**Background**

Rescue, fire and water-sampling teams need a folding six-rotor drone (a hexacopter) that lifts working loads from rough ground. They carry it in a van and fly it in poor weather. The maker is a small machining and assembly shop building 150 aircraft a year. This is a premium professional product, so function comes before cost.

**Goals**

- Carry 8 kg below the body, as two loads of 4 kg or as one load on both positions.
- Hover for 15 minutes with the full load.
- Weigh no more than 12 kg ready to fly, without payload.
- Fold with its propellers on into a case 750 × 650 × 620 mm inside.
- Also fold while standing on its own landing gear, in a bay 1 m wide.
- Go from case to ready in two minutes, without tools.
- Look ahead for obstacles.

**Constraints**

- Wheelbase, measured between opposite rotor axes, is 1,220 mm, the operators' size class. Standing height is at most 600 mm.
- Each payload position offers four M4 threads on a 44 mm circle. The two positions are 116 mm apart. Each supplies 12 V at 3 A and a data link.
- Payloads up to 320 mm tall are fitted and removed with the aircraft standing on the ground.
- The operators' chargers serve 44.4 V packs.
- Outdoor use: wind force 6, rain, and firm landings at three times the loaded weight.
- The shop can't lay up composites, and large moulding tools won't pay back at this volume.

## Design

**What the lift asks for**

My first budget was 10 kg ready to fly, but a piece-by-piece tally comes to about 11.7 kg. So I size for the limit of 12 kg, or 20 kg with payload. Each rotor then hovers at 20 × 9.81 / 6 = 32.7 N. A rotor circle of 1,220 mm puts neighbouring shafts 610 mm apart. Propellers of 508 mm leave 102 mm between tips.

Ideal hover power at 32.7 N on that disc is 265 W. With an assumed rotor efficiency of 0.65 and 0.85 for motor and controller, six rotors draw 265 / 0.65 / 0.85 × 6 = 2.88 kW. I design for 2.9 kW, which takes 725 Wh in 15 minutes. A 12S4P pack of 4 Ah cells holds only 710 Wh. The bought pack therefore has 5 Ah cells that give 40 A each, enough for the 150 A of all six controllers. It has 44.4 V and 20 Ah, holds 888 Wh and weighs 3.8 kg.

I estimate peak thrust at 55 N per rotor, or 330 N in all against 196 N of weight. The arms are proofed at twice the peak, 110 N.

**Which way the arms fold**

Folding sideways looks simplest. But neighbouring hinges are only 195 mm apart, and each arm reaches 415 mm from hinge to rotor. Six arms would have to stack at different heights. Folding upward would make the latch carry all the thrust. Folding downward lets thrust close the joint, and the arms hang beside the legs.

Each root bracket is a slotted neck. The arm's tongue turns in it on a hardened 6 mm pin, and lift presses the tongue against the slot's roof. The moment is 55 × 0.415 = 23 N m, or 46 N m at proof. With the collar ignored, the roof takes 46 / 0.017 = 2.7 kN at the neck's end, and the pin nearly as much. The pin is bored for M4 screws at its shear planes, so two rings of 15.7 mm² carry about 82 MPa.

A lock collar on an M30 × 1.5 thread takes out the play in five turns. A sprung catch holds the arm level, or at 65° down. There the pods clear the floor by about 15 mm with the catch's play taken up, so the aircraft can park on its skids. For the case it is lifted and the arms go on to 90°. The two side arms stop at 81°, against the landing gear.

The arm is a bought carbon tube, 28 × 26 mm. Where it leaves the tongue's spigot, proof load gives 110 × 340 / 553 = 68 MPa.

**A frame without lay-up**

A moulded carbon shell could carry everything, but the shop can't make one. I separate the jobs. Floor plate and deck, both laser-cut 6061 of 1.5 mm, are flanges with 33.5 mm between their mid-planes. Eight M4 screws tie each 7075 bracket between them. Peak thrust puts 55 × 465 / 33.5 = 760 N into each plate, and the deck takes it in compression. Two routed laminate ribs stand between the plates.

The shells carry no flight load, so they are sintered PA12, which needs no mould. Nylon also lets satellite signals through to the receiver under the cover.

**Rotor drive**

A bought 6015 outrunner of 170 rpm per volt drives each propeller directly. Hover needs about 265 / 0.65 / 486 rad/s = 0.84 N m. A 6012, rated at 0.8, would fall short, so the stack is 15 mm high and the motor is rated at 1.0. If the rotor's efficiency is only 0.55, hover needs 0.99 N m, which leaves no real margin. Should the thrust stand show that, the motor must be larger. The peak is 1.5 N m at 6,000 rpm, or 940 W at the shaft. That draws 25 A at 44.4 V, which is the controller's limit. Two 8 × 19 × 6 ball bearings take the 55 N of thrust easily.

The controller sits in the pod under the motor, so the phase leads stay short. Below its transistors, the board presses a silicone pad onto the turned aluminium cap, which sheds the heat.

The blades fold on 10 mm steel sleeves clamped in a milled 7075 fork, so their bolts never pinch them. They are moulded in PA6-GF30. With 1,800 a year in two hands, two small moulds are justified. A blade of 38 g pulls 0.038 × 0.097 × 628² = 1.45 kN at peak speed.

An eye 4.5 mm thick would see an estimated 51 MPa locally, which is high for a glass-filled nylon in long service. So the eye is 9.5 mm thick and tapers into the blade. The heavier blade pulls 9 % more, which leaves 51 × 1.09 × 4.5 / 9.5 = 26 MPa.

**Holding loads that can't be twisted**

A bayonet on the payload would be the usual lock. A load on both positions can't turn, though, so here the load goes straight up and a ring turns 40° under its three lugs. An index pin holds the ring. Two dowels stop rotation and align the sprung power and data contacts.

Each mount hangs on four rubber isolators. Two sleeved bolts catch it if the rubber tears.

**Legs that leave room below**

Fixed legs need no actuators. They are carbon tubes of 24 × 22 mm, splayed 16° to skids 464 mm apart. The adapters' undersides are 372 mm above the ground, and a load needs 16 mm of drop to come free, which leaves 356 mm.

Half the loaded weight on one leg bends it with 98 N × 104 mm at the socket's mouth. That is 26 MPa, or 77 MPa at 3 g. Milled sockets clamp the legs under hard points that join both plates.

**Wires and water**

Two power wires and a throttle lead run inside each arm. A loop in the bracket gives the slack for folding. At 90° I estimate about 3 mm to spare in the power wires and under 2 mm in the throttle lead, so the first harness must prove it.

The lower shell's lip stands inside the canopy. Each catch sits in its own hood on a foam gasket, so rain on it leaves through the hinge. Silicone seals close the harness and motor-lead holes, and the pods drain through two 2 mm holes.

**Building and servicing**

1. Floor plate and ribs go into the lower shell, and payload mounts and camera are hung under it.
2. Finished arms are lowered in and screwed from below.
3. Boards, deck and legs follow.
4. Tray, canopy, battery and cover close the body, and the propellers go on last.

After three screws, a controller drops with its cap far enough to part its power and motor plugs.

**Check against the brief**

- **Payload 8 kg, both ways:** the interface is met, with the M4 pattern, 116 mm spacing, 12 V at 3 A and data. Strength is to be tested.
- **Payload 320 mm tall:** met, with 356 mm usable.
- **15 minutes loaded:** to be tested. On paper it uses 82 % of the pack at 12 kg.
- **12 kg:** to be weighed. The tally of about 11.7 kg leaves only 0.3 kg. The hover torque at 12 kg must still be measured on a thrust stand, because the rotor's efficiency is assumed.
- **Wheelbase and height:** met, at 1,220 mm and 529 mm, with 600 mm of height allowed.
- **Case:** met, at about 686 × 566 × 553 mm in 750 × 650 × 620 mm. The motors hang 25 mm below the skids, so the case must support the skids.
- **Parking bay:** met, at about 900 mm in a bay of 1,000 mm.
- **Two minutes without tools:** to be tested. Six collars at five turns each are most of the work. The pack must travel in place, because its cover is screwed on.
- **Obstacle sensing:** met in layout, with a forward stereo camera. Whether it sees obstacles in time to stop is to be tested.
- **44.4 V packs:** met, with 12 cells of 3.7 V in series.
- **Wind force 6, rain and 3 g landings:** to be tested.
- **Volume and tooling:** the processes suit 150 a year without large moulds. Not costed.

Weak spots remain. Deck buckling is estimated at 129 N net per rotor, close above the proof load. It must be calculated more closely and proofed before release, and if it falls short, the deck must be thicker than 1.5 mm. Local stress at the blade's eye is estimated at 26 MPa at full speed, but so thick an eye can hide voids from moulding, so first blades must be cut open there. A thrown blade could injure someone, so a fatigue calculation and an overspeed spin test must still clear the eye. A low pack can't give full peak power within 25 A, so the thrust left at the lowest allowed voltage must be worked out before release, and the landing reserve set by it. Changing the battery means undoing four cover screws. The operators have yet to be asked whether a tool is acceptable there; if not, the cover needs hand latches.

Until these calculations, the proof load, the spin test and the thrust stand have cleared deck, blades and motors, and the landing reserve is set, the aircraft can't be released.

design.py (build123d, millimetres) builds the pieces and their assembly, and ends with product, the parts list, where each made piece names the folder of its shop programs. Its other words: bodies: what moves as one, the first standing still; joins: how the copies of a body hold; joints: a tree, each at 0 in the pose drawn; stops: copies that meet at the end of a range; springs: their two ends; cables: drawn only; order: each copy with the way it comes from, and how far; show: about six seconds of the product at work; carries: the load of its use; yearly: how many are made in a year; spec: the ratings, loads, sizes and flows of such a product; drives: what moves each axis; tools: tool points with their payload; balances: it walks, flies, swims or balances. Part 1 of 4:

FILE: design.py
"""Folding six-rotor industrial drone: 1,220 mm wheelbase, 8 kg payload. The nose points to -y."""
import functools
import math

from build123d import *


# ---- Layout. Heights of the body and arms count from the arm plane.
ROTOR_R = 610
ARM_Z = 430
ARM_ANGLES = range(0, 360, 60)
PROP_D = 508
BLADE_ANGLE = 20
GLUE = 0.2  # on diameter, in bonded seats
CLEAR = {3: 3.4, 4: 4.5}  # clearance holes
DOWEL_D, DOWEL_L = 3, 8
COUNTERSINK = 6.72  # countersink for ISO 10642 M3
INSERT_D, INSERT_L = 4, 4

CORNER_R, APOTHEM = 186, 169
BELLY, WALL_TOP, RIM_TOP, SEAM_Z, HUMP_TOP = -19, 16, 21, 44, 96
TUB_WALL, SKIN = 1.5, 1.8
LIP_INSET, LIP_T, LIP_H = 2.2, 1.2, 2.5  # the lower shell's lip stands up inside the canopy, so that rain in the seam runs out
SHOULDERS = {36: [(143, 5), (103, 118), (73, 150)], 40: [(131, 2), (94, 110), (68, 144)]}  # height: a quarter's corners
HUMP = [(21, 79, 110, 124), (33.5, 74, 100, 121), (46, 69, 91, 118), (58.5, 65, 85, 113), (71, 60, 79, 107), (83.5, 56, 70, 100), (96, 52, 59, 88)]  # height, half width at the ends and at the sides, half length of the sides
HUMP_FOOT_Y, HUMP_TOP_Y = 168.6, 125
CROWN, PANEL_INSET, PANEL_DEPTH = 2.5, 11, 2
NOTCH_W, NOTCH_FROM, NOTCH_DEPTH = 44, 108, 4
COVER_SCREWS = [(x, y) for y in (-149, 149) for x in (-32, 32)]
WELL_D, WELL_Z, SHELL_HOLE = 7, 47, 4  # the shells' screw holes are wide, as large sintered pieces scatter
LEDGE, LEDGE_T = 15, 4.2  # round the battery opening
GASKET_AT, GASKET_W, GASKET_T, GROOVE_W, GROOVE_DEPTH = 11.5, 3.4, 4, 4.2, 2.9  # closed-cell foam, squeezed by 28 %
POST_R, POST_D, POST_TOP = 157, 10, 4  # posts that join the two shells
POSTS = [(POST_R * math.cos(math.radians(a + 30)), POST_R * math.sin(math.radians(a + 30))) for a in ARM_ANGLES]
BUTTON_X, VENT_X, PORT_Z, PORT_D = -26, 26, -2, 12  # in the rear wall
SWITCH_X, SWITCH_D, SWITCH_L = -52, 16, 33  # the power button beside them

PLATE_T, RIB_T, BAY = 1.5, 2, 16  # the plates lie BAY below and above the arm plane
FLOOR_Z, DECK_Z = -BAY - PLATE_T, BAY + PLATE_T
FLOOR_INSET, DECK_INSET = 3.8, 5
RIB_Y, RIB_HALF, RIB_TABS, TAB_L = 40, 138, (-105, -65, 65, 105), 10
RIB_WINDOWS = [(-26, 26), (32, 60), (-60, -32), (70, 100), (-100, -70), (110, 130), (-130, -110)]
DECK_WINDOWS = [(0, 0, 120, 70), (0, -82, 92, 64), (0, 99, 80, 38), (-87, 12, 28, 24), (87, 12, 28, 24)]  # middle and size
FLOOR_WINDOWS = [(0, 0, 32, 60), (0, 96, 60, 76)]
DECK_PORT = (-100, 102)
LIGHTENING = [(x, y) for x in (-108, 108) for y in (-73, 73)]
GROMMET_D, DECK_PORT_D, DRAIN_D, NUT_SHANK_D = 8, 12, 2.5, 4.2

# ---- Arm fold. Lengths along the arm count from the hinge pin.
HINGE_R, PIN_Z, PIN_D, PIN_L = 195, -6, 6, 25
PIN_TAP, PIN_SCREW_SEAT, PIN_PLAY, SPRING_PIN_L = 8, 8.2, 0.1, 28  # a screw in each end keeps the hinge pin in
BLOCK_FROM, BLOCK_TO = -55, -12
NECK_D = 31.8
NECK_END, PILOT_D, PILOT_RELIEF = 17, 30.2, (1, 29.6)  # the pilot that centres the collar, and the relief at its shoulder
SLOT_W, SLOT_R, ROOF_Z, CHANNEL_Z, END_WALL = 16, 4.5, 10, 7, 3
SEAT_FROM, SEAT_TO, SEAT_Z, SEAT_R = -34, 3, 8.5, 3.5  # the catch's pocket
BRACKET_Y, FLOOR_SCREWS_X, DECK_SCREWS_X, BRACKET_TAP = 12, (-50, -18), (-50, -41), 9
WAIST = (-50, -17, 8, 5)  # from, to, height, depth
SEAL_HOLE, SEAL_L, SEAL_Z, SEAL_X = 12, 4.5, -2, 19  # the harness's seals in end wall and tongue; an XT30 plug passes their holes
SEAL_WIRES = [(-2.3, 1.2, 3.5), (2.3, 1.2, 3.5), (0, -2.6, 2.5)]  # plus, minus and throttle: across, up and diameter
LOOP_X, LOOP_TO = -31, -9.5  # the harness's loop in the bracket: its lowest place and its outer end
LOOP_WIRES = [(-3.2, -14, 1), (3.2, -14, 1), (0, -14.5, 11)]  # there the wires lie side by side: across, height and straight length
TONGUE_W, TONGUE_BOSS, TONGUE_BLEND, BUSH_D, BUSH_L = 15.8, 7, 2, 8, 6
THREAD_D, THREAD_PITCH, RELIEF_D, FLANGE_X, TUBE_X = 30, 1.5, 27.6, 19.5, 31
SPIGOT_L, SPIGOT_BORE, SPIGOT_FLOOR = 44, 22, 24
WAY_W, WAY_R, WAY_Z = 10.4, 4.2, 4.8  # the cable way
CROSS_X, CROSS_D, CROSS_HOLE = 67, 3, 3.1
QUADRANT_R, LATCH_W = 15.5, 4.3  # the two rails that the catch rides on, and their notches
TOOTH_X, TOOTH_Z, TOOTH_T, TOOTH_ANGLE, TOOTH_PLAY, FORK_Z = -3.2, 6, 3.6, 78, 0.15, 12  # the catch's forked tooth; its flanks stand square to its pivot
COLLAR_D, COLLAR_FROM, COLLAR_TO, COLLAR_TRAVEL = 38, 12, 37, 7.5
COLLAR_THREAD, COLLAR_RING_X, RING_CORD, RING_GROOVE_W = (17.5, 28.5), 34.2, 1.5, 2.1
CATCH_X, CATCH_Z, CATCH_W, CATCH_TAIL_W, CATCH_TAIL_Z = -27, 12.5, 15.6, 8, 20.5
HOOD = [(SEAT_FROM, CATCH_W + 3), (-49.5, CATCH_TAIL_W + 1.6)]  # the canopy's hood, open above a catch and closed over its tail: inner end and width
HOOD_WALL, HOOD_TOP, HOOD_GAP, HOOD_GASKET_T = 2, 25.5, 1.4, 2  # it stands on foam on the bracket, squeezed by 30 %
CATCH_PIN_D, CATCH_EYE_D = 3, 3.3  # the spring pin is wider between the cheeks than in them
SPRING_X, SPRING_D, SPRING_WIRE, SPRING_Z, SPRING_FITTED, SPRING_FREE = -42, 5.5, 0.6, 9.5, 12, 16.5
PARK, FOLD, SIDE_FOLD, CATCH_LIFT = 65, 90, 81, 12.5  # latched at PARK, the aircraft stands on its skids; the rest of the fold is for its case

# ---- Arm and pod. Lengths count from the rotor's axis.
TUBE_D, TUBE_WALL = 28, 1
POD_D, POD_WALL, POD_BOTTOM, POD_TOP, POD_ROOF, POD_CHAMFER = 58, 2, -18, 19, 3, 0.6
SOCKET_D, SOCKET_X, SOCKET_FLOOR, SOCKET_BLEND, SOCKET_WAY, POD_SCREW_X = 30.4, -55, -29, 2, 18, -47
LINER_D, LINER_BAND, LINER_BORE, LINER_MOUTH, LINER_FLANGE = TUBE_D - 2 * TUBE_WALL - GLUE, 14, 17, 23, 1
TUBE_L = ROTOR_R + SOCKET_FLOOR - LINER_FLANGE - HINGE_R - TUBE_X
CAP_T, CAP_SCREW_R, CAP_ANGLES, POD_BOSS_R, POD_BOSS_BLEND, CAP_RING = 4.5, 22.5, (0, 120, 240), 3.5, 4.5, 51
CAP_TOP = POD_BOTTOM + CAP_T
CAP_RECESS_D, CAP_RECESS, CAP_TAP = 32, 2, 8
CAP_DRAIN_D, CAP_DRAIN_R, CAP_DRAIN_ANGLES = 2, 23.5, (-30, 30)  # lowest both in flight and folded
MOTOR_PCD, SHAFT_HOLE, LEAD_X, LEAD_SLOT = 32, 14, -16.3, (4, 13.5)
LEAD_D, LEAD_PITCH, SEAL_SLOT = 3.4, 4.6, (7, 16.2)  # the motor's leads and their seal in the pod's roof
LEAD_BEND, LEAD_SAG_Z = 10.3, -5.2  # the leads sag over the board and then turn up to the motor
ESC_D, ESC_Z, ESC_SCREW_R, ESC_ANGLES, ESC_NOTCH_R, ESC_POST_D, ESC_TAP, BOARD_T = 52, -10.5, 22, (60, 180, 300), 7.5, 6, 6.3, 1.6
SINK, SINK_X, PAD_T, PAD_GAP, PAD_POCKET = (16, 20), -3, 1.5, 1.2, 0.6  # the cap's plateau under the transistors
WIRE_HOLE = 2.5  # for 14 AWG
ESC_POWER, ESC_SIGNAL = [(-16.5, -12.5), (-15.5, 5)], (-17, 11.5)
MOTOR_PLUG_X, MOTOR_PLUG, MOTOR_PLUG_PITCH, MOTOR_PIN_HOLE = 15.7, (4.4, 11.8, 8), 3.5, 1.8  # MR30
ESC_PHASES = [(MOTOR_PLUG_X, k * MOTOR_PLUG_PITCH) for k in (-1, 0, 1)]

# ---- Motor, outrunner 6015. Heights count from its mounting face.
BELL_D, BELL_FROM, BELL_TO, SEAT_H, SEAT_D, PROP_PCD, SHAFT_D = 67, 2, 26, 29, 27, 20, 8
BELL_RING_D, BELL_RING_W, BELL_RING_DEPTH = 58, 1.2, 0.4  # the seam round its top
STATOR_D, STACK_Z, STACK_H, SLOTS, POLES, BEARING_TUBE_D = 60, 6.5, 15, 24, 28, 24
BELL_WALL = 1.8  # the steel ring behind the magnets, which closes their flux
BEARING_D, BEARING_W, BEARINGS_Z = 19, 6, (2, 17)

# ---- Propeller. Heights count from the motor's seat.
PEDESTAL_H, EAR_T, EAR_W, HUB_BLOCK, BOLT_X, HUB_PLATE_T = 6.7, 3, 17, 21, 25, 3.5
ROOT_T, ROOT_W, ROOT_L, SLEEVE_OD, BOLT_D, BLADE_FOLD, BLADE_TUCK = 9.5, 28, 9, 10, 5, 94, 88  # the blade's eye turns on a steel sleeve, which its bolt clamps in the fork
EAR_TOP = PEDESTAL_H + EAR_T
SHIM_D, SHIM_T, WAVE_T, WAVE_H = 16, 0.5, 0.2, 0.8  # a wave washer under the blade, 1.2 high when free, gives the folding its friction
ROOT_Z = 2 * SHIM_T + WAVE_H
FORK_H = ROOT_Z + ROOT_T + SHIM_T
HUB_TOP = EAR_TOP + FORK_H
BLADE_L = PROP_D / 2 - BOLT_X
# Sections from the bolt outward: place, leading and trailing edge, pitch angle, thickness, thickness of the edges. Pitch 180 mm
BLADE = [(ROOT_L, ROOT_W / 2, -ROOT_W / 2, 0, ROOT_T, ROOT_T), (19, 13.5, -14.5, 6, 7.8, 6.6), (32, 14.5, -17.5, 15, 5.9, 3.4), (49, 17, -23, 19, 4.6, 1.5), (71, 19, -27, 17, 3.9, 0.9), (97, 19, -27, 13.5, 3.5, 0.9), (125, 17.5, -24.5, 11, 3.1, 0.9),
         (153, 15, -21, 9, 2.7, 0.9), (179, 12.5, -17.5, 8, 2.3, 0.9), (201, 9.5, -14.5, 7.3, 1.9, 0.9), (217, 6, -12, 6.8, 1.6, 0.9), (BLADE_L, -1, -10, 6.5, 1.2, 0.9)]
CAMBER, GATE_FLAT = 0.04, 0.3

# ---- Landing gear. Heights of the skids and antennas count from the floor.
SPLAY, LEG_D, SKID_D, SKID_L, SKID_X = 16, 24, 18, 560, 232
SKID_CAP_D, SKID_CAP_L, SKID_CAP_END = 22, 34, 3
SKID_Z = SKID_CAP_D / 2
LEG_X = SKID_X - (ARM_Z + FLOOR_Z - SKID_Z) * math.tan(math.radians(SPLAY))  # where the leg's axis meets the floor plate
LEG_SPAN = (ARM_Z + FLOOR_Z - SKID_Z) / math.cos(math.radians(SPLAY))
TEE_D, TEE_H, TEE_FLOOR, SLEEVE_D, SLEEVE_L = 28.5, 44, 14, 22, 70
TEE_SECTION = [(0, SLEEVE_D - 1), (TEE_FLOOR - 2, TEE_D), (TEE_H, TEE_D)]  # height and diameter of its socket
TEE_DRAIN_Z = TEE_FLOOR - 0.7  # drains the leg under the tube's end
LEG_BASE, LEG_BASE_H, LEG_BOSS_D, LEG_SOCKET_H, LEG_FLOOR, LEG_WAY = (36, 42), 16, 30, 42, 8, 18
PINCH_X, PINCH_Z, PINCH_W, PINCH_SLIT = -18.5, -31, 16, 3
LEG_KEY_Z, LEG_KEY_HOLE = -24, 3.1  # a screw through the socket keys the leg and sets its skid straight
LEG_SCREWS, LEG_TAP = [(x, y) for x in (-10.5, 10.5) for y in (-15, 15)], 11
LEG_DOWELS, LEG_DOWEL_OUT = [(0, -15), (0, 15)], 1.3  # locate the hard point on the floor plate
HARD_POINT, TUNNEL, TUNNEL_R, COAX_Y, COAX_SLEEVE_D, COAX_BORE = (32, 40), (22, 26), 6.5, 7, 6, 4  # the coaxial cable's MMCX plug passes the sleeve
LEG_L = LEG_SPAN - LEG_FLOOR - TEE_FLOOR
ANTENNA_X, ANTENNA_D, ANTENNA_TOP, ANTENNA_L = 170, 12, 118, 86
CLAMP_D, CLAMP_L, CLAMP_BOSS_D, CLAMP_WEB, CLAMP_LOW, CLAMP_HIGH, CLAMP_SLIT = 28, 32, 17, 13, -5, 21, 2.6
CLAMP_X = SKID_X - (ANTENNA_TOP - SKID_Z) * math.tan(math.radians(SPLAY))  # the leg's axis at the antenna's height
CLAMP_REACH = CLAMP_X - ANTENNA_X
CLAMP_SCREW, JACK_FLOOR, JACK_OUT, SMA_D = (-21, 2), 3, 14, 6.35

# ---- Stereo camera under the nose
CAMERA_W, CAMERA_H, CAMERA_FRONT, CAMERA_BACK, CAMERA_TOP, LENS_X = 125, 22, -220, -188, -56, 50
SADDLE_W, SADDLE_T = 92, 1.5
HANGER_X, HANGER_W, HANGER_T, HANGER_R, HANGER_FROM, HANGER_DROP_Y, HANGER_TO = 30, 12, 3, 4, -126, -196, -219
HANGER_SCREWS_Y, FOOT_SCREW_Y = (-133, -153), -213
MODULE_Y, MODULE_SCREW_X, CAMERA_LEAD_Y, CAMERA_GROMMET_Y, LID_T = -203, 39, -191.3, -113, 2
LID_GAP, LID_GASKET_T = 0.7, 1  # foam, squeezed by 30 %
COMPASS, COMPASS_X = (20, 6, 12), -23  # on the lid, far from the battery's and the motors' currents

# ---- Payload mounts
MOUNT_X, ISOLATORS, ISOLATOR_D, MOUNT_PLATE, MOUNT_T = 58, [(x, y) for x in (-24, 24) for y in (-30, 30)], 15, (80, 76), 3
SAFETY_BOLTS, SAFETY_HOLE, SAFETY_SLEEVE = [(32, -19), (-32, 19)], 9.5, (7, 20)  # catch the payload if the rubber tears
MOUNT_Z = FLOOR_Z - ISOLATOR_D - MOUNT_T
LOCK_D, LOCK_H, LOCK_BORE, LOCK_RACE, LOCK_RACE_H, LOCK_LEAD_IN = 58, 16, 36, 44, 10, 2  # the payload goes straight up, and this ring is turned under its lugs
LOCK_SCREW_R, LOCK_PEG_D, LOCK_GAP = 25, 6, 0.2  # the ring hangs by three pegs in curved slots
LUGS, LUG_W, TWIST, LOCK_SCREWS = (20, 160, 270), 10, 40, (10, 130, 250)  # uneven lugs key the lock
INDEX_Z, INDEX_D, INDEX_THREAD, INDEX_PIN, INDEX_TRAVEL = -10, 8, 15, 4, 4  # the index plunger, M8 x 1, is also the ring's handle
INDEX_ANGLE, INDEX_DEPTH = 70, 2.5  # where it points when locked, and how far its pin stands into the bore
ADAPTER_D, ADAPTER_T, ADAPTER_BORE, ADAPTER_PCD = 52, 6, 28, 44
NOSE_H, NOSE_ANGLE, KEY_R, KEY_ANGLES, KEY_HOLE = 6, 25, 11.8, (0, 150), 3.3  # its nose finds the bore and pushes the pin back; two dowels keep it from turning
CONTACT_D, CONTACT_TAIL_D, CONTACT_FLAT, CONTACT_Z, PAD_BORE, PAD_SEAT_Z = 16, 12, 5, -9, 17, -12.5  # spring pins on the aircraft, pads in the adapter

# ---- Battery and avionics
BATTERY, BATTERY_Y, BATTERY_SHOULDER = (136, 220, 63), 13, (16, 18)  # 48 cells 21700 in three layers
TRAY_T, TRAY_WALL, TRAY_H, TRAY_FLARE, STRAP_Y, STRAP_W, STRAP_T = 3.5, 2, 18, 2, (-28, 28), 20, 1.2
BATTERY_PLAY, BATTERY_KEY = 0.8, (30, 4)  # 0.4 each way; a rib at the rear keeps a reversed pack out: its place and size
BATTERY_Z = DECK_Z + TRAY_T
TRAY_SCREWS = [(x, y) for x in (-64, 64) for y in (-56, 56)]
PLUG_Y, PLUG, PLUG_SCREW_X, PLUG_FLANGE, PLUG_HIGH, PLUG_LOW = 62, (32, 12), 22, 3.8, 13.5, -17.5  # heights count from the deck
FLOAT_D, FLOAT_L, PLUG_FLOAT, PLUG_LEAD_IN = 5, 4, 1, 2  # the connector floats 1 mm each way on two bushes, so that the tray alone locates the pack
STANDOFF_H = 10
BOARD_Z = -BAY + STANDOFF_H
POWER_BOARD, POWER_SCREWS, LUG_AT = (112, 66), [(x, y) for x in (-51, 51) for y in (-13, 13)], [(-8, 8), (8, 8)]
TERMINAL_D, TERMINAL_H, TERMINAL_HOLE, LUG_T = 10, 4, 5.5, 1.2  # soldered bushes hold the lugs clear of the board
BRANCHES = [(56, 0, 0), (44, 33, 90), (-44, 33, 90), (-56, 0, 180), (-44, -33, 270), (44, -33, 270)]  # each arm's socket: mouth and heading
BRANCH_PINS, BRANCH_PIN_D = [(-13.6, 2.5), (-13.6, -2.5)], 1.9  # XT30PW: minus and plus, from its mouth
POWER_AUX, POWER_SENSE, POWER_SWITCH = (20.5, 33), (10, -33), (-22, 33)
CONVERTER, CONVERTER_Y, CONVERTER_SCREWS = (88, 66), 109, [(x, y) for x in (-40, 40) for y in (-29, 29)]
CONVERTER_PLUGS = {"in": 20.5, "payload left": 31.5, "payload right": -31.5, "5 V A": -21, "5 V B": -10}  # along its front edge
RADIO_PLUG_Y = -15  # on its left end
CONTROLLER, CONTROLLER_Y, FOAM_T = (84, 44, 16), -78, 3
RADIO, RADIO_AT, MODULE_FOOT = (36, 58, 14), (-92, 60), 4  # it lies on thermal paste on the deck, which is its heat sink
GNSS, GNSS_Y, TOWER_H, TOWER_ROOF = (26, 48, 13), -113.5, 55, 5.5  # on a tower of the tray, with its antenna above the battery's top

LOW, HIGH, CUT = (Align.CENTER, Align.CENTER, Align.MIN), (Align.CENTER, Align.CENTER, Align.MAX), Mode.SUBTRACT


def polar(r, angle):
    return r * math.cos(math.radians(angle)), r * math.sin(math.radians(angle))


MOTOR_SCREWS = [polar(MOTOR_PCD / 2, a) for a in range(45, 360, 90)]
PROP_SCREWS = [polar(PROP_PCD / 2, a) for a in range(45, 360, 90)]
CAP_SCREWS = [polar(CAP_SCREW_R, a) for a in CAP_ANGLES]
ESC_SCREWS = [polar(ESC_SCREW_R, a) for a in ESC_ANGLES]
CAP_DRAINS = [polar(CAP_DRAIN_R, a) for a in CAP_DRAIN_ANGLES]


# ---------------------------------------------------------------- Features
def rod(d, start, end, mode=Mode.ADD):
    """A cylinder from one point to another, in the part that is being built."""
    way = Vector(end) - Vector(start)
    with Locations(Plane(start, z_dir=way)):
        Cylinder(d / 2, way.length, align=LOW, mode=mode)


def pillars(d, places, z0, z1, mode=Mode.ADD):
    with Locations(*[(x, y, min(z0, z1)) for x, y in places]):
        Cylinder(d / 2, abs(z1 - z0), align=LOW, mode=mode)


def holes(d, places, z0, z1):
    pillars(d, places, z0, z1, CUT)


def block(xs, ys, zs, r=0, mode=Mode.ADD):
    """A box between limits, with its upright edges rounded to r."""
    w, h = abs(xs[1] - xs[0]), abs(ys[1] - ys[0])
    with BuildSketch(Plane.XY.offset(min(zs))) as plan:
        with Locations((sum(xs) / 2, sum(ys) / 2)):
            RectangleRounded(w, h, r) if r else Rectangle(w, h)
    extrude(plan.sketch, abs(zs[1] - zs[0]), mode=mode)


def about(size, middle=0):
    return middle - size / 2, middle + size / 2


def outline(corners, plane=Plane.XY):
    """A face through corners (u, v) or (u, v, radius)."""
    twice_area = sum(p[0] * q[1] - q[0] * p[1] for p, q in zip(corners, corners[1:] + corners[:1]))
    corners = corners if twice_area > 0 else corners[::-1]
    with BuildSketch() as sketch:
        Polygon(*[c[:2] for c in corners], align=None)
        for u, v, r in (c for c in corners if len(c) == 3):
            fillet(sketch.vertices().sort_by_distance((u, v, 0))[0], r)
    return plane * sketch.sketch


def turned(corners, axis=Axis.Z, mode=Mode.ADD):
    """A half section (place along the axis, diameter) revolved about X or Z."""
    if axis == Axis.X:
        revolve(outline([(s, d / 2, *r) for s, d, *r in corners]), axis, mode=mode)
    else:
        revolve(outline([(d / 2, s, *r) for s, d, *r in corners], Plane.XZ), axis, mode=mode)


def all_round(quarter):
    """Corners of one quarter, anticlockwise, mirrored into the other three."""
    half = quarter + [(-x, y, *r) for x, y, *r in quarter[::-1]]
    return half + [(-x, -y, *r) for x, y, *r in half]


def on_arms(points):
    """Points (radius, across) of one arm, repeated for all six."""
    return [(polar(r, a)[0] + polar(s, a + 90)[0], polar(r, a)[1] + polar(s, a + 90)[1]) for a in ARM_ANGLES for r, s in points]


def hexagon(z, inset=0, corner=None):
    """The body's plan: a hexagon with its corners cut."""
    r = corner or CORNER_R - inset
    half = 2 * (APOTHEM - inset - r * math.cos(math.radians(30)))
    return outline(on_arms([(r, -half), (r, half)]), Plane.XY.offset(z))


def hump(z, inset=0, at=None):
    """The hump's plan at height z, drawn at that height or at another."""
    low, high = next(pair for pair in zip(HUMP, HUMP[1:]) if z <= pair[1][0])
    end, side, run = (a + (b - a) * (z - low[0]) / (high[0] - low[0]) for a, b in zip(low[1:], high[1:]))
    length = HUMP_FOOT_Y + (HUMP_TOP_Y - HUMP_FOOT_Y) * (z - RIM_TOP) / (HUMP_TOP - RIM_TOP)
    quarter = [(side - inset, run - inset / 5, 70 - inset), (end - inset * 0.7, length - inset, max(9 - inset / 2, 2))]
    return outline(all_round(quarter), Plane.XY.offset(z if at is None else at))


@functools.cache
def hump_solid(inset=0):
    with BuildPart() as solid:
        loft([hump(z, inset) for z, *_ in HUMP])
    return solid.part


BRACKET_FLOOR_SCREWS, BRACKET_DECK_SCREWS = ([(x, y) for x in xs for y in (-BRACKET_Y, BRACKET_Y)] for xs in (FLOOR_SCREWS_X, DECK_SCREWS_X))
FLOOR_SCREWS, DECK_SCREWS = (on_arms([(HINGE_R + x, y) for x, y in places]) for places in (BRACKET_FLOOR_SCREWS, BRACKET_DECK_SCREWS))
LEG_BOLTS = [(side * LEG_X + x, y) for side in (1, -1) for x, y in LEG_SCREWS]
ISOLATOR_PLACES = [(side * MOUNT_X + x, y) for side in (1, -1) for x, y in ISOLATORS]
HANGER_SCREWS = [(side * HANGER_X, y) for side in (1, -1) for y in HANGER_SCREWS_Y]
STANDOFFS = POWER_SCREWS + [(x, CONVERTER_Y + y) for x, y in CONVERTER_SCREWS]
CAMERA_GROMMETS, PAYLOAD_GROMMETS = [(side * HANGER_X, CAMERA_GROMMET_Y) for side in (1, -1)], [(side * MOUNT_X, 0) for side in (1, -1)]
RADIO_SCREWS = [(RADIO_AT[0], RADIO_AT[1] + end * (RADIO[1] / 2 - MODULE_FOOT)) for end in (-1, 1)]
GNSS_SCREWS = [(end * (GNSS[1] / 2 - MODULE_FOOT), GNSS_Y) for end in (-1, 1)]
PLUG_SCREWS = [(x, PLUG_Y) for x in (-PLUG_SCREW_X, PLUG_SCREW_X)]
SAFETY_PLACES = [(side * MOUNT_X + x, y) for side in (1, -1) for x, y in SAFETY_BOLTS]


# ---------------------------------------------------------------- Body
def make_lower_shell():
    with BuildPart() as lip:
        extrude(hexagon(WALL_TOP - 2, TUB_WALL), 2)
        extrude(hexagon(WALL_TOP, LIP_INSET), LIP_H)
        extrude(hexagon(WALL_TOP - 2, LIP_INSET + LIP_T), LIP_H + 2, mode=CUT)
        with PolarLocations(CORNER_R, len(ARM_ANGLES)):
            Box(40, 2 * BAY + 10, 4 * BAY, mode=CUT)
    with BuildPart() as shell:
        extrude(hexagon(BELLY), WALL_TOP - BELLY)
        chamfer(shell.edges().group_by(Axis.Z)[0], 1)
        extrude(hexagon(FLOOR_Z, TUB_WALL), 2 * DECK_Z, mode=CUT)
        add(lip.part)
        for a in ARM_ANGLES:
            with BuildSketch(Plane.XY.offset(FLOOR_Z)):
                with Locations(Rot(Z=a + 30) * Pos((POST_R + APOTHEM) / 2, 0)):
                    Rectangle(APOTHEM - POST_R - 1, 2)  # ties the post to the wall
            extrude(amount=WALL_TOP - FLOOR_Z - 4)
            with BuildSketch(Plane.YZ.rotated((0, 0, a)).offset(CORNER_R + BLOCK_TO)):  # the arm's neck lies in this notch
                Circle(NECK_D / 2 + 0.4)
                Rectangle(NECK_D + 0.8, 2 * BAY, align=(Align.CENTER, Align.MIN))
                Rectangle(SLOT_W + 1, -FLOOR_Z, align=(Align.CENTER, Align.MAX))
            extrude(amount=-2 * BLOCK_TO, mode=CUT)
        pillars(POST_D, POSTS, FLOOR_Z, WALL_TOP)
        holes(WELL_D, POSTS, BELLY, WALL_TOP - POST_TOP)
        holes(SHELL_HOLE, POSTS + HANGER_SCREWS, BELLY, WALL_TOP)
        # The belly's openings
        holes(8.6, FLOOR_SCREWS, BELLY, FLOOR_Z)
        holes(6.8, STANDOFFS + TRAY_SCREWS, BELLY, FLOOR_Z)
        holes(ISOLATOR_D + 2, ISOLATOR_PLACES, BELLY, FLOOR_Z)
        holes(SAFETY_HOLE, SAFETY_PLACES, BELLY, FLOOR_Z)
        holes(DRAIN_D, LIGHTENING, BELLY, FLOOR_Z)
        holes(GROMMET_D + 5, CAMERA_GROMMETS, BELLY, FLOOR_Z)
        holes(DECK_PORT_D + 5, PAYLOAD_GROMMETS, BELLY, FLOOR_Z)
        for x in (-LEG_X, LEG_X):
            block(about(LEG_BASE[0] + 4, x), about(LEG_BASE[1] + 2), (BELLY, FLOOR_Z), 4, CUT)
        for x, d in ((BUTTON_X, PORT_D), (VENT_X, PORT_D), (SWITCH_X, SWITCH_D)):
            rod(d + 0.3, (x, APOTHEM - 2 * TUB_WALL, PORT_Z), (x, APOTHEM, PORT_Z), CUT)
    return shell.part


@functools.cache
def canopy_solid(wall=0):
    """Rim, faceted shoulders and the hump's foot; with a wall, the room inside them."""
    with BuildPart() as solid:
        facets = [outline(all_round([(x - wall / 2, y - min(wall / 2, y / 4)) for x, y in quarter]), Plane.XY.offset(z - wall)) for z, quarter in SHOULDERS.items()]
        loft([hexagon(RIM_TOP - wall * 0.7, wall), *facets], ruled=True)
        extrude(hexagon(WALL_TOP - wall, wall), RIM_TOP - WALL_TOP + wall * 0.3)
        add(hump_solid(wall * 1.25))
        if wall:
            extrude(hump(RIM_TOP, wall * 1.25 + 1, WALL_TOP), RIM_TOP - WALL_TOP + 0.5)
        split(bisect_by=Plane.XY.offset(SEAM_Z - (LEDGE_T if wall else 0)), keep=Keep.BOTTOM)
    return solid.part


def hoods(wall, foot, mode):
    """On each arm, a well for the catch that is open to the sky, and a low tunnel for its tail."""
    for (start, width), top in zip(HOOD, (SEAM_Z - LEDGE_T - 1, HOOD_TOP)):
        with Locations((0, 0, foot)):
            with PolarLocations(HINGE_R + start - wall, len(ARM_ANGLES)):
                Box(wall - start, width + 2 * wall, top + wall - foot, align=(Align.MIN, Align.CENTER, Align.MIN), mode=mode)


def make_canopy():
    with BuildPart() as room:
        add(canopy_solid(SKIN))
        pillars(POST_D - 1, POSTS, WALL_TOP, SEAM_Z, CUT)
        pillars(POST_D - 1, COVER_SCREWS, SEAM_Z - INSERT_L - 3, SEAM_Z, CUT)
        hoods(HOOD_WALL, BAY + HOOD_GAP, CUT)
    with BuildPart() as canopy:
        add(canopy_solid())
        add(room.part, mode=CUT)
        extrude(hump(SEAM_Z, LEDGE), -2 * LEDGE_T - INSERT_L, mode=CUT)
        extrude(gasket_plan(GROOVE_W), -GROOVE_DEPTH, mode=CUT)
        holes(INSERT_D, COVER_SCREWS, SEAM_Z - INSERT_L - 1.5, SEAM_Z)
        holes(INSERT_D, POSTS, WALL_TOP, WALL_TOP + INSERT_L + 1)
        hoods(0, 0, CUT)
    return canopy.part


def make_hood_gasket():
    """Self-adhesive, on the root bracket's top. Rain that falls on the catch leaves by the clevis."""
    with BuildPart() as gasket:
        for wall, mode in ((HOOD_WALL, Mode.ADD), (0, CUT)):
            for start, width in HOOD:
                block((start - wall, BLOCK_TO), about(width + 2 * wall), (0, HOOD_GASKET_T), mode=mode)
    return gasket.part


def gasket_plan(width, z=SEAM_Z):
    with BuildSketch() as ring:
        add(hump(SEAM_Z, GASKET_AT - width / 2, 0))
        add(hump(SEAM_Z, GASKET_AT + width / 2, 0), mode=CUT)
    return Pos(Z=z) * ring.sketch


def make_cover_gasket():
    with BuildPart() as gasket:
        extrude(gasket_plan(GASKET_W, 0), GASKET_T)
    return gasket.part


def make_battery_cover():
    top = HUMP_TOP + CROWN
    with BuildPart() as room:
        add(hump_solid(SKIN * 1.25))
        block(about(2 * APOTHEM), about(2 * APOTHEM), (0, SEAM_Z + SKIN), mode=CUT)
        block(about(2 * APOTHEM), about(2 * APOTHEM), (top - PANEL_DEPTH - 1.5, top), mode=CUT)
        block(about(NOTCH_W + 4), (NOTCH_FROM - 2, APOTHEM), (top - NOTCH_DEPTH - 1.5, top), mode=CUT)
        pillars(WELL_D + 3, COVER_SCREWS, SEAM_Z, top, CUT)
    with BuildPart() as cover:
        add(hump_solid())
        split(bisect_by=Plane.XY.offset(SEAM_Z + 0.8))
        extrude(hump(SEAM_Z, 1.4), 0.8)  # leaves the seam's shadow line
        loft([hump(HUMP_TOP), hump(HUMP_TOP, CROWN + 1, top)], ruled=True)
        loft([hump(HUMP_TOP, PANEL_INSET + 2, top - PANEL_DEPTH), hump(HUMP_TOP, PANEL_INSET - 2, top)], ruled=True, mode=CUT)
        block(about(NOTCH_W), (NOTCH_FROM, APOTHEM), (top - NOTCH_DEPTH, top), 4, CUT)
        add(room.part, mode=CUT)
        extrude(hump(SEAM_Z, LEDGE), SKIN + 0.5, mode=CUT)
        holes(WELL_D, COVER_SCREWS, WELL_Z, top)
        holes(SHELL_HOLE, COVER_SCREWS, SEAM_Z, WELL_Z)
    return cover.part


def frame_cutouts():
    """What floor plate and deck share, in the sketch that is being built."""
    for a in ARM_ANGLES:
        with Locations(Rot(Z=a + 30) * Pos(APOTHEM, 0)):
            SlotCenterToCenter(2 * (APOTHEM - POST_R), POST_D + 1.6, mode=CUT)
    with Locations(*[(x, y) for x in RIB_TABS for y in (-RIB_Y, RIB_Y)]):
        SlotCenterToCenter(TAB_L + 0.4, RIB_T + 0.3, mode=CUT)


def windows(places):
    for x, y, w, h in places:
        with Locations((x, y)):
            RectangleRounded(w, h, 8, mode=CUT)


def make_floor_plate():
    with BuildPart() as plate:
        with BuildSketch() as plan:
            add(hexagon(0, FLOOR_INSET))
            with PolarLocations(HINGE_R - TONGUE_BOSS - 5, len(ARM_ANGLES)):
                Rectangle(10, SLOT_W - 2)  # the folded arm's stop
            fillet([v for v in plan.vertices() if abs(math.hypot(v.X, v.Y) - math.hypot(CORNER_R - FLOOR_INSET, SLOT_W / 2 - 1)) < 0.01], 1.1)
            frame_cutouts()
            windows(FLOOR_WINDOWS)
            with Locations(*LIGHTENING):
                Circle(24, mode=CUT)
        extrude(amount=PLATE_T)
        holes(CLEAR[4], FLOOR_SCREWS + LEG_BOLTS + ISOLATOR_PLACES + SAFETY_PLACES, 0, PLATE_T)
        holes(CLEAR[3], STANDOFFS + TRAY_SCREWS + HANGER_SCREWS, 0, PLATE_T)
        holes(DOWEL_D + 0.2, [(side * LEG_X + x, y) for side in (1, -1) for x, y in LEG_DOWELS], 0, PLATE_T)
        holes(GROMMET_D, CAMERA_GROMMETS, 0, PLATE_T)
        holes(DECK_PORT_D, PAYLOAD_GROMMETS, 0, PLATE_T)
        holes(LEG_WAY, [(-LEG_X, 0), (LEG_X, 0)], 0, PLATE_T)
    return plate.part


def make_deck():
    """The six arms' thrust loads it in compression."""
    corner, tail = (HINGE_R + start - HOOD_WALL - 0.5 for start, _ in HOOD)
    with BuildPart() as plate:
        with BuildSketch():
            add(hexagon(0, DECK_INSET, corner))
            frame_cutouts()
            with PolarLocations(corner, len(ARM_ANGLES)):
                RectangleRounded(2 * (corner - tail), HOOD[1][1] + 2 * HOOD_WALL + 1, 1, mode=CUT)  # clears the hood
            windows(DECK_WINDOWS)
            with Locations((0, PLUG_Y - 4)):
                RectangleRounded(PLUG[0] + 2 * PLUG_FLOAT + 0.6, PLUG[1] + 2 * PLUG_FLOAT + 8.6, 1, mode=CUT)  # for the battery connector with its leads
            with Locations(*[(x, y) for x, y in LIGHTENING if x > 0 or y < 0]):
                Circle(24, mode=CUT)
        extrude(amount=PLATE_T)
        holes(CLEAR[4], DECK_SCREWS + LEG_BOLTS, 0, PLATE_T)
        holes(CLEAR[3], TRAY_SCREWS, 0, PLATE_T)
        holes(NUT_SHANK_D, RADIO_SCREWS + PLUG_SCREWS, 0, PLATE_T)
        holes(DECK_PORT_D, [DECK_PORT], 0, PLATE_T)
        holes(COAX_SLEEVE_D + 0.5, [(-LEG_X, COAX_Y), (LEG_X, COAX_Y)], 0, PLATE_T)
    return plate.part


def make_rib():
    with BuildPart() as rib:
        with BuildSketch():
            Rectangle(2 * RIB_HALF, 2 * BAY)
            with Locations(*[(x, 0) for x in RIB_TABS]):
                Rectangle(TAB_L, 2 * DECK_Z - 0.4)
            with Locations(*[(x + way * (TAB_L / 2 + 1.1), y) for x in RIB_TABS for way in (-1, 1) for y in (-BAY, BAY)]):
                Circle(1.1, mode=CUT)  # reliefs at the tabs' roots
            for x0, x1 in RIB_WINDOWS:
                with Locations(((x0 + x1) / 2, -0.5)):
                    RectangleRounded(x1 - x0, 22, 4, mode=CUT)
        extrude(amount=RIB_T)
    return rib.part


# ---------------------------------------------------------------- Arm fold
PIN_SEAT_Y = (PIN_L - PIN_PLAY) / 2


def make_root_bracket():
    relief, relief_d = PILOT_RELIEF
    with BuildPart() as bracket:
        block((BLOCK_FROM, BLOCK_TO), about(2 * BAY), about(2 * BAY))
        turned([(BLOCK_TO, 0), (BLOCK_TO, NECK_D), (COLLAR_FROM, NECK_D), (COLLAR_FROM, relief_d), (COLLAR_FROM + relief, relief_d), (COLLAR_FROM + relief, PILOT_D), (NECK_END - 0.6, PILOT_D),
                (NECK_END, PILOT_D - 1.2), (NECK_END, 0)], Axis.X)
        block((BLOCK_FROM + END_WALL, NECK_END + SLOT_W), about(SLOT_W), (-BAY, CHANNEL_Z), SLOT_R, CUT)  # cable channel
        block((BLOCK_TO - 1, NECK_END + SLOT_W), about(SLOT_W), (-BAY, ROOF_Z), SLOT_R, CUT)  # clevis; its roof is the arm's upper stop
        block((SEAT_FROM, SEAT_TO), about(SLOT_W), (SEAT_Z, BAY), SEAT_R, CUT)
        for side in (-1, 1):
            with BuildSketch(Plane.XZ.offset(side * BAY)):
                with Locations(((WAIST[0] + WAIST[1]) / 2, 0)):
                    SlotOverall(WAIST[1] - WAIST[0], WAIST[2])
            extrude(amount=-side * WAIST[3], mode=CUT)
            rod(PIN_SCREW_SEAT, (0, side * PIN_SEAT_Y, PIN_Z), (0, side * BAY, PIN_Z), CUT)
        rod(PIN_D, (0, -BAY, PIN_Z), (0, BAY, PIN_Z), CUT)
        rod(CATCH_PIN_D, (CATCH_X, -BAY, CATCH_Z), (CATCH_X, BAY, CATCH_Z), CUT)
        rod(SEAL_HOLE, (BLOCK_FROM, 0, SEAL_Z), (BLOCK_FROM + END_WALL + SLOT_R, 0, SEAL_Z), CUT)
        holes(SPRING_D + 1, [(SPRING_X, 0)], SPRING_Z, BAY)
        holes(DRAIN_D, [(SPRING_X, 0)], CHANNEL_Z, SPRING_Z)
        holes(4, BRACKET_FLOOR_SCREWS, -BAY, BRACKET_TAP - BAY)
        holes(4, BRACKET_DECK_SCREWS, BAY - BRACKET_TAP, BAY)
    return bracket.part


def on_tooth(z, across=0):
    """The x of the tooth's middle line at that height, or of a line beside it."""
    slant = math.radians(TOOTH_ANGLE)
    return TOOTH_X + (z - TOOTH_Z) / math.tan(slant) + across / math.sin(slant)


# The quadrant's notches from the side, each from its round end outward: one holds the arm level, and one holds it parked
LATCH_X = on_tooth(TOOTH_Z, (LATCH_W - TOOTH_T) / 2 - TOOTH_PLAY)
LATCHES = [Pos(0, PIN_Z) * Rot(Z=turn) * Pos(LATCH_X, TOOTH_Z - PIN_Z) * Rot(Z=TOOTH_ANGLE) for turn in (0, PARK)]


def tongue_profile():
    """The tongue from the side: the notched quadrant round the pin, and the land under the roof."""
    foot, blend = PIN_Z - TONGUE_BOSS, TONGUE_BLEND
    with BuildSketch() as side:
        with Locations((0, PIN_Z)):
            Circle(QUADRANT_R)
        with Locations((0, foot)):
            Rectangle(2 * QUADRANT_R, QUADRANT_R, align=(Align.CENTER, Align.MAX), mode=CUT)
        fillet(side.vertices().sort_by_distance((-QUADRANT_R, foot, 0))[0], blend)
        add(outline([(TUBE_X, -NECK_D), (FLANGE_X, -NECK_D), (FLANGE_X, foot, blend), (0, foot), (0, PIN_Z + QUADRANT_R), (4, ROOF_Z), (FLANGE_X, ROOF_Z, blend), (FLANGE_X, NECK_D), (TUBE_X, NECK_D)]))
        with Locations(*[notch * Pos(LATCH_W, 0) for notch in LATCHES]):
            SlotCenterToCenter(2 * LATCH_W, LATCH_W, mode=CUT)
    return side.sketch


SPIGOT_D, SPIGOT_END = TUBE_D - 2 * TUBE_WALL - GLUE, TUBE_X + SPIGOT_L


def make_hinge_tongue():
    run_in, nose = (THREAD_D - TUBE_D) / 2, -QUADRANT_R - 1
    with BuildPart() as tongue:
        extrude(Plane.XZ * tongue_profile(), THREAD_D, both=True)
        half = [(nose, TONGUE_W / 2), (FLANGE_X, TONGUE_W / 2, TONGUE_BLEND), (FLANGE_X, NECK_D), (TUBE_X, NECK_D)]
        extrude(outline(half + [(x, -y, *r) for x, y, *r in half[::-1]]), THREAD_D, both=True, mode=Mode.INTERSECT)
        turned([(nose, 0), (nose, THREAD_D), (NECK_END, THREAD_D), (NECK_END, RELIEF_D), (FLANGE_X, RELIEF_D), (FLANGE_X, 0)], Axis.X, Mode.INTERSECT)
        turned([(FLANGE_X, 0), (FLANGE_X, THREAD_D), (TUBE_X - run_in, THREAD_D), (TUBE_X, TUBE_D), (TUBE_X, SPIGOT_D), (SPIGOT_END - 0.5, SPIGOT_D), (SPIGOT_END, SPIGOT_D - 1), (SPIGOT_END, SPIGOT_BORE),
                (SPIGOT_FLOOR, SPIGOT_BORE), (SPIGOT_FLOOR, 0)], Axis.X)
        with BuildSketch(Plane.YZ) as way:  # the harness lies between the rails, on a floor that is rounded about the pin
            RectangleRounded(WAY_W, THREAD_D, WAY_R, align=(Align.CENTER, Align.MIN))
        pin = Axis((0, 0, PIN_Z), (0, -1, 0))
        extrude(way.sketch, FLANGE_X, (1, 0, 0), mode=CUT)
        revolve(way.sketch.faces(), pin, 90, mode=CUT)
        extrude(way.sketch.rotate(pin, 90), BAY, (0, 0, -1), mode=CUT)
        rod(SEAL_HOLE, (SEAL_X, 0, WAY_Z), (SPIGOT_FLOOR, 0, WAY_Z), CUT)
        rod(BUSH_D, (0, -BAY, PIN_Z), (0, BAY, PIN_Z), CUT)
        rod(CROSS_HOLE, (CROSS_X, -BAY, 0), (CROSS_X, BAY, 0), CUT)
    return tongue.part


COLLAR_BORE, COLLAR_GROOVE_D, COLLAR_LIP_X, COLLAR_MOUTH = TUBE_D + 0.2, TUBE_D + 1.6 * RING_CORD, TUBE_X + 1, PILOT_D + 0.05


def make_lock_collar():
    """Runs on the tongue's greased thread, centres on the bracket's pilot and clamps against its flat shoulder. It is knurled outside"""
    (g0, g1), (t0, t1), mouth = about(RING_GROOVE_W, COLLAR_RING_X), COLLAR_THREAD, COLLAR_MOUTH
    with BuildPart() as collar:
        turned([(COLLAR_FROM, mouth + 0.4), (COLLAR_FROM, COLLAR_D - 2), (COLLAR_FROM + 1, COLLAR_D), (COLLAR_TO - 1.5, COLLAR_D), (COLLAR_TO, COLLAR_D - 3), (COLLAR_TO, COLLAR_BORE + 1), (COLLAR_TO - 0.5, COLLAR_BORE),
                (g1, COLLAR_BORE), (g1, COLLAR_GROOVE_D), (g0, COLLAR_GROOVE_D), (g0, COLLAR_BORE), (COLLAR_LIP_X, COLLAR_BORE), (COLLAR_LIP_X, mouth), (t1, mouth), (t1, THREAD_D), (t0, THREAD_D), (t0 - 0.2, mouth),
                (COLLAR_FROM + 0.2, mouth)], Axis.X)
    return collar.part


def catch_profile():
    """The catch from the side: tooth, lifting tip, pivot boss, and the tail over the spring."""
    back, tail, half = CATCH_X - 3.7, SPRING_X - 4.5, TOOTH_T / 2
    tooth = [(on_tooth(z, across), z, r) for z, across, r in ((FORK_Z, -half, 2.1), (TOOTH_Z, -half, 0.4), (TOOTH_Z, half, 0.5), (FORK_Z - 1, half, 2))]
    return outline([*tooth, (-1.5, 17.5, 2.1), (0.5, 21, 1), (-1, 25, 1.5), (CATCH_X + 1, 30.5, 2), (back, CATCH_TAIL_Z + 3.5, 2.1), (tail, CATCH_TAIL_Z + 3.5, 1), (tail, CATCH_TAIL_Z, 0.5),
                    (back, CATCH_TAIL_Z, 2.1), (back, SEAT_Z + 0.4, 3.5), (CATCH_X + 6, SEAT_Z + 0.4), (CATCH_X + 9, SEAT_Z), (BLOCK_TO - 2, SEAT_Z, 0.5), (BLOCK_TO, FORK_Z, 2.1)])


def make_arm_catch():
    with BuildPart() as catch:
        extrude(Plane.XZ * catch_profile(), CATCH_W / 2, both=True)
        for side in (-1, 1):
            block((BLOCK_FROM, CATCH_X - 3.7), (side * CATCH_TAIL_W / 2, side * BAY), (0, 2 * BAY), mode=CUT)
        block((BLOCK_TO + 2, SEAT_TO), about(WAY_W), (0, FORK_Z), mode=CUT)  # the harness passes between the tooth's prongs
        rod(CATCH_EYE_D, (CATCH_X, -BAY, CATCH_Z), (CATCH_X, BAY, CATCH_Z), CUT)
        holes(SPRING_D + 0.5, [(SPRING_X, 0)], CATCH_TAIL_Z, SPRING_Z + SPRING_FITTED)
    return catch.part


def make_catch_spring():
    with BuildPart() as spring:
        Cylinder(SPRING_D / 2, SPRING_FITTED, align=LOW)
        Cylinder(SPRING_D / 2 - SPRING_WIRE, SPRING_FITTED, align=LOW, mode=CUT)
    return spring.part


def make_arm_tube():
    with BuildPart() as tube:
        rod(TUBE_D, (0, 0, 0), (TUBE_L, 0, 0))
        rod(TUBE_D - 2 * TUBE_WALL, (0, 0, 0), (TUBE_L, 0, 0), CUT)
        for x, d in ((CROSS_X - TUBE_X, CROSS_HOLE), (ROTOR_R + POD_SCREW_X - HINGE_R - TUBE_X, CLEAR[3])):
            rod(d, (x, -TUBE_D, 0), (x, TUBE_D, 0), CUT)
    return tube.part


LINER_FROM, LINER_TO, LINER_FLANGE_D = -LINER_BAND / 2, SOCKET_FLOOR - POD_SCREW_X, TUBE_D - GLUE


def make_tube_liner():
    """Backs the thin tube under the pod's screws. Its flange stops on the tube's end, and the screws clock it while its glue sets."""
    start, end, under, d = LINER_FROM, LINER_TO, LINER_TO - LINER_FLANGE, LINER_D
    with BuildPart() as liner:
        turned([(start, LINER_BORE + 1), (start, d - 1), (start + 0.5, d), (under, d), (under, LINER_FLANGE_D), (end, LINER_FLANGE_D), (end, LINER_MOUTH), (3 - start, LINER_MOUTH), (-start, LINER_BORE), (start + 0.5, LINER_BORE)], Axis.X)
        rod(3, (0, -TUBE_D, 0), (0, TUBE_D, 0), CUT)
    return liner.part


# ---------------------------------------------------------------- Pod
def pod_room():
    """The pod's inside from below, with the three bosses for the cap."""
    bore_r, apart = POD_D / 2 - POD_WALL, POD_BOSS_R + POD_BOSS_BLEND
    blend_r = bore_r - POD_BOSS_BLEND
    spread = math.degrees(math.acos((blend_r**2 + CAP_SCREW_R**2 - apart**2) / (2 * blend_r * CAP_SCREW_R)))  # from a boss to the centres of its blends
    with BuildSketch() as room:
        with BuildLine():
            for a in CAP_ANGLES:
                boss = Vector(polar(CAP_SCREW_R, a))
                before, after = (boss + (Vector(polar(blend_r, a + turn)) - boss) * (POD_BOSS_R / apart) for turn in (-spread, spread))
                RadiusArc(polar(bore_r, a - spread), before, -POD_BOSS_BLEND)
                ThreePointArc(before, polar(CAP_SCREW_R - POD_BOSS_R, a), after)
                RadiusArc(after, polar(bore_r, a + spread), -POD_BOSS_BLEND)
                ThreePointArc(polar(bore_r, a + spread), polar(bore_r, a + 60), polar(bore_r, a + 120 - spread))
        make_face()
    return room.sketch


def pod_solid():
    with BuildPart() as solid:
        pillars(POD_D, [(0, 0)], POD_BOTTOM, POD_TOP)
        rod(SOCKET_D, (SOCKET_X, 0, 0), (0, 0, 0))
        fillet([e for e in solid.edges() if e.geom_type not in (GeomType.LINE, GeomType.CIRCLE)], SOCKET_BLEND)
    return solid.part


def seal_plan(oversize=0):
    with BuildSketch() as plan:
        SlotOverall(SEAL_SLOT[1] + oversize, SEAL_SLOT[0] + oversize, rotation=90)
    return plan.sketch

def make_lead_seal():
    """Keeps the rain that falls into the motor out of the pod; it grips slot and leads. It is slit to each hole with a knife"""
    with BuildPart() as seal:
        extrude(seal_plan(0.6), POD_ROOF)
        holes(LEAD_D - 0.3, [(0, k * LEAD_PITCH) for k in (-1, 0, 1)], 0, POD_ROOF)
    return seal.part


def make_motor_pod():
    with BuildPart() as pod:
        add(pod_solid())
        chamfer(pod.edges().group_by(Axis.Z)[0], POD_CHAMFER)
        holes(POD_D - 2 * POD_WALL, [(0, 0)], POD_BOTTOM, CAP_TOP)
        extrude(Pos(Z=CAP_TOP) * pod_room(), POD_TOP - POD_ROOF - CAP_TOP, (0, 0, 1), mode=CUT)
        holes(3, CAP_SCREWS, CAP_TOP, CAP_TOP + CAP_TAP)
        holes(CLEAR[4], MOTOR_SCREWS, 0, POD_TOP)
        extrude(Pos(LEAD_X, 0, POD_TOP) * seal_plan(), -POD_ROOF, mode=CUT)
        rod(TUBE_D + GLUE, (SOCKET_X, 0, 0), (SOCKET_FLOOR, 0, 0), CUT)
        rod(SOCKET_WAY, (SOCKET_FLOOR, 0, 0), (-CAP_SCREW_R, 0, 0), CUT)
        rod(CLEAR[3], (POD_SCREW_X, -TUBE_D, 0), (POD_SCREW_X, TUBE_D, 0), CUT)
    return pod.part


CAP_D, CAP_GROOVE_D, CAP_RING_Z = POD_D - 2 * POD_WALL - 0.1, POD_D - 2 * POD_WALL - 1.6 * RING_CORD, POD_BOTTOM + 2.4


def make_pod_cap():
    """Closes the pod, carries the speed controller and is its heat sink."""
    g0, g1 = about(RING_GROOVE_W, CAP_RING_Z)
    with BuildPart() as cap:
        turned([(POD_BOTTOM + CAP_RECESS, 0), (POD_BOTTOM + CAP_RECESS, CAP_RECESS_D), (POD_BOTTOM, CAP_RECESS_D), (POD_BOTTOM, CAP_D), (g0, CAP_D), (g0, CAP_GROOVE_D), (g1, CAP_GROOVE_D), (g1, CAP_D), (CAP_TOP - 0.3, CAP_D), (CAP_TOP, CAP_D - 0.6), (CAP_TOP, 0)])
        block(about(SINK[0] + 2.4, SINK_X), about(SINK[1] + 2.4), (CAP_TOP, ESC_Z - PAD_GAP + PAD_POCKET), 3.5)
        block(about(SINK[0] + 0.4, SINK_X), about(SINK[1] + 0.4), (ESC_Z - PAD_GAP, ESC_Z), 2.5, CUT)  # keeps the thermal pad
        pillars(ESC_POST_D, ESC_SCREWS, CAP_TOP, ESC_Z)
        holes(3, ESC_SCREWS, ESC_Z - ESC_TAP, ESC_Z)
        holes(CLEAR[3], CAP_SCREWS, POD_BOTTOM, CAP_TOP)
        holes(CAP_DRAIN_D, CAP_DRAINS, POD_BOTTOM, CAP_TOP)
        with Locations(*[(x, y, POD_BOTTOM) for x, y in CAP_SCREWS]):
            Cone(COUNTERSINK / 2, 1.5, COUNTERSINK / 2 - 1.5, align=LOW, mode=CUT)
    return cap.part


def make_thermal_pad():
    with BuildPart() as pad:
        block(about(SINK[0]), about(SINK[1]), (0, PAD_T), 2.5)
    return pad.part


def make_speed_controller():
    with BuildPart() as board:
        with BuildSketch():
            Circle(ESC_D / 2)
            with Locations(*[polar(ESC_D / 2, a) for a in CAP_ANGLES]):
                Circle(ESC_NOTCH_R, mode=CUT)
        extrude(amount=BOARD_T)
        holes(3.2, ESC_SCREWS, 0, BOARD_T)
        holes(WIRE_HOLE, ESC_POWER, 0, BOARD_T)
        holes(MOTOR_PIN_HOLE, ESC_PHASES, 0, BOARD_T)
    return board.part


def make_motor_socket():
    """MR30, upright on the board."""
    w, length, h = MOTOR_PLUG
    with BuildPart() as socket:
        block(about(w, MOTOR_PLUG_X), about(length), (0, h), 1)
        pillars(MOTOR_PIN_HOLE - 0.2, ESC_PHASES, -BOARD_T - 1, 0)
        block(about(w - 1.4, MOTOR_PLUG_X), about(length - 1.4), (h - 5, h), mode=CUT)
    return socket.part


def make_motor_plug():
    """MR30, angled: the leads leave toward the pod's middle."""
    w, length, h = MOTOR_PLUG
    with BuildPart() as plug:
        block((MOTOR_PLUG_X - 6, MOTOR_PLUG_X + w / 2), about(length), (h, h + 6), 1)
        block(about(w - 1.36, MOTOR_PLUG_X), about(length - 1.4), (h - 4.5, h))
    return plug.part


# ---------------------------------------------------------------- Motor, one bought unit
def make_motor_base():
    with BuildPart() as base:
        turned([(0, SHAFT_HOLE), (0, POD_D - 2), (2.5, POD_D - 2), (2.5, 39), (5.5, 39), (5.5, BEARING_TUBE_D), (BEARINGS_Z[1] + BEARING_W, BEARING_TUBE_D), (BEARINGS_Z[1] + BEARING_W, BEARING_D), (BEARINGS_Z[1], BEARING_D),
                (BEARINGS_Z[1], BEARING_D - 2), (BEARINGS_Z[0] + BEARING_W, BEARING_D - 2), (BEARINGS_Z[0] + BEARING_W, BEARING_D), (BEARINGS_Z[0], BEARING_D), (BEARINGS_Z[0], SHAFT_HOLE)])
        holes(4, MOTOR_SCREWS, 0, 5.5)
        block(about(LEAD_SLOT[0], LEAD_X), about(LEAD_SLOT[1]), (0, 5.5), 1.5, CUT)
    return base.part


@functools.cache
def make_motor_stator():
    with BuildPart() as stator:
        with BuildSketch(Plane.XY.offset(STACK_Z)):
            Circle(STATOR_D / 2)
            Circle(STATOR_D / 2 - 1.2, mode=CUT)
            with PolarLocations(STATOR_D / 2, SLOTS, 180 / SLOTS):
                Rectangle(4, 1.6, mode=CUT)  # slot openings
            Circle(19.5)
            with PolarLocations(24, SLOTS):
                Rectangle(10.5, 2.4)  # teeth
            Circle(BEARING_TUBE_D / 2, mode=CUT)
        extrude(amount=STACK_H)
    return stator.part


def make_motor_windings():
    with BuildPart() as windings:
        with Locations((0, 0, STACK_Z + STACK_H / 2)):
            with PolarLocations(24.2, SLOTS):
                Box(8.4, 5, STACK_H + 4)
        turned([(STACK_Z - 0.9, 29), (STACK_Z - 0.9, 42), (STACK_Z, 42), (STACK_Z, 29)])  # the phases' connections
        add(make_motor_stator(), mode=CUT)
    return windings.part


def make_motor_bell():
    """With its shaft and end washer."""
    inside, top = BELL_D - 2 * BELL_WALL, BEARINGS_Z[1] + BEARING_W
    with BuildPart() as bell:
        turned([(0.5, 0), (0.5, 11), (BEARINGS_Z[0], 11), (BEARINGS_Z[0], SHAFT_D), (top, SHAFT_D), (top, 11), (top + 0.5, 11), (top + 0.5, SEAT_D), (BELL_TO - 1, SEAT_D + 4), (BELL_TO - 1.6, inside), (BELL_FROM, inside), (BELL_FROM, BELL_D - 1),
                (BELL_FROM + 0.5, BELL_D), (BELL_TO - 1.5, BELL_D), (BELL_TO, BELL_D - 4), (BELL_TO + 1.5, SEAT_D + 3), (SEAT_H, SEAT_D), (SEAT_H, SHAFT_D), (SEAT_H + 3.5, SHAFT_D), (SEAT_H + 4, SHAFT_D - 1), (SEAT_H + 4, 0)])
        inner, outer = about(2 * BELL_RING_W, BELL_RING_D)
        turned([(BELL_TO - BELL_RING_DEPTH, inner), (BELL_TO - BELL_RING_DEPTH, outer), (SEAT_H, outer), (SEAT_H, inner)], mode=CUT)
        holes(3, PROP_SCREWS, top + 0.5, SEAT_H)
    return bell.part


def make_motor_magnets():
    with BuildPart() as magnets:
        turned([(STACK_Z - 1, STATOR_D + 0.6), (STACK_Z - 1, BELL_D - 2 * BELL_WALL), (STACK_Z + STACK_H, BELL_D - 2 * BELL_WALL), (STACK_Z + STACK_H, STATOR_D + 0.6)])
        with Locations((0, 0, STACK_Z)):
            with PolarLocations(STATOR_D / 2, POLES):
                Box(8, 1.2, STACK_H, align=LOW, mode=CUT)
    return magnets.part


# ---------------------------------------------------------------- Propeller
def make_propeller_hub():
    with BuildPart() as hub:
        Cylinder(SEAT_D / 2, PEDESTAL_H, align=LOW)
        with BuildSketch(Plane.XY.offset(PEDESTAL_H)):
            add(hub_plan())
        extrude(amount=EAR_T)
        block(about(HUB_BLOCK), about(HUB_BLOCK), (EAR_TOP, HUB_TOP), 4)
        holes(SHAFT_D + 0.04, [(0, 0)], 0, HUB_TOP)
        holes(CLEAR[3] - 0.2, PROP_SCREWS, 0, HUB_TOP)
        holes(BOLT_D + 0.1, [(-BOLT_X, 0), (BOLT_X, 0)], PEDESTAL_H, EAR_TOP)
    return hub.part


def hub_plan():
    with BuildSketch() as plan:
        SlotCenterToCenter(2 * BOLT_X, EAR_W)
        Circle(SEAT_D / 2)
        fillet([v for v in plan.vertices() if abs(math.hypot(v.X, v.Y) - SEAT_D / 2) < 0.01], 6)
    return plan.sketch


def make_hub_plate():
    with BuildPart() as plate:
        extrude(hub_plan(), HUB_PLATE_T)
        holes(CLEAR[3] - 0.2, PROP_SCREWS, 0, HUB_PLATE_T)
        holes(BOLT_D + 0.1, [(-BOLT_X, 0), (BOLT_X, 0)], 0, HUB_PLATE_T)
    return plate.part


def blade_line(row, side=0):
    """Points of one section from the leading to the trailing edge: its back (1), its face (-1) or its mean line."""
    _, lead, trail, pitch, thick, edge = row
    chord, points = lead - trail, []
    for t in (0, 0.05, 0.15, 0.3, 0.5, 0.7, 0.87, 1):
        y, belly = lead - t * chord, 2.6 * math.sqrt(t) * (1 - t)
        arch = CAMBER * chord * 4 * t * (1 - t) * (1 - edge / thick)
        points.append((y, y * math.tan(math.radians(pitch)) + arch + side * (edge + (thick - edge) * belly) / 2))
    return points
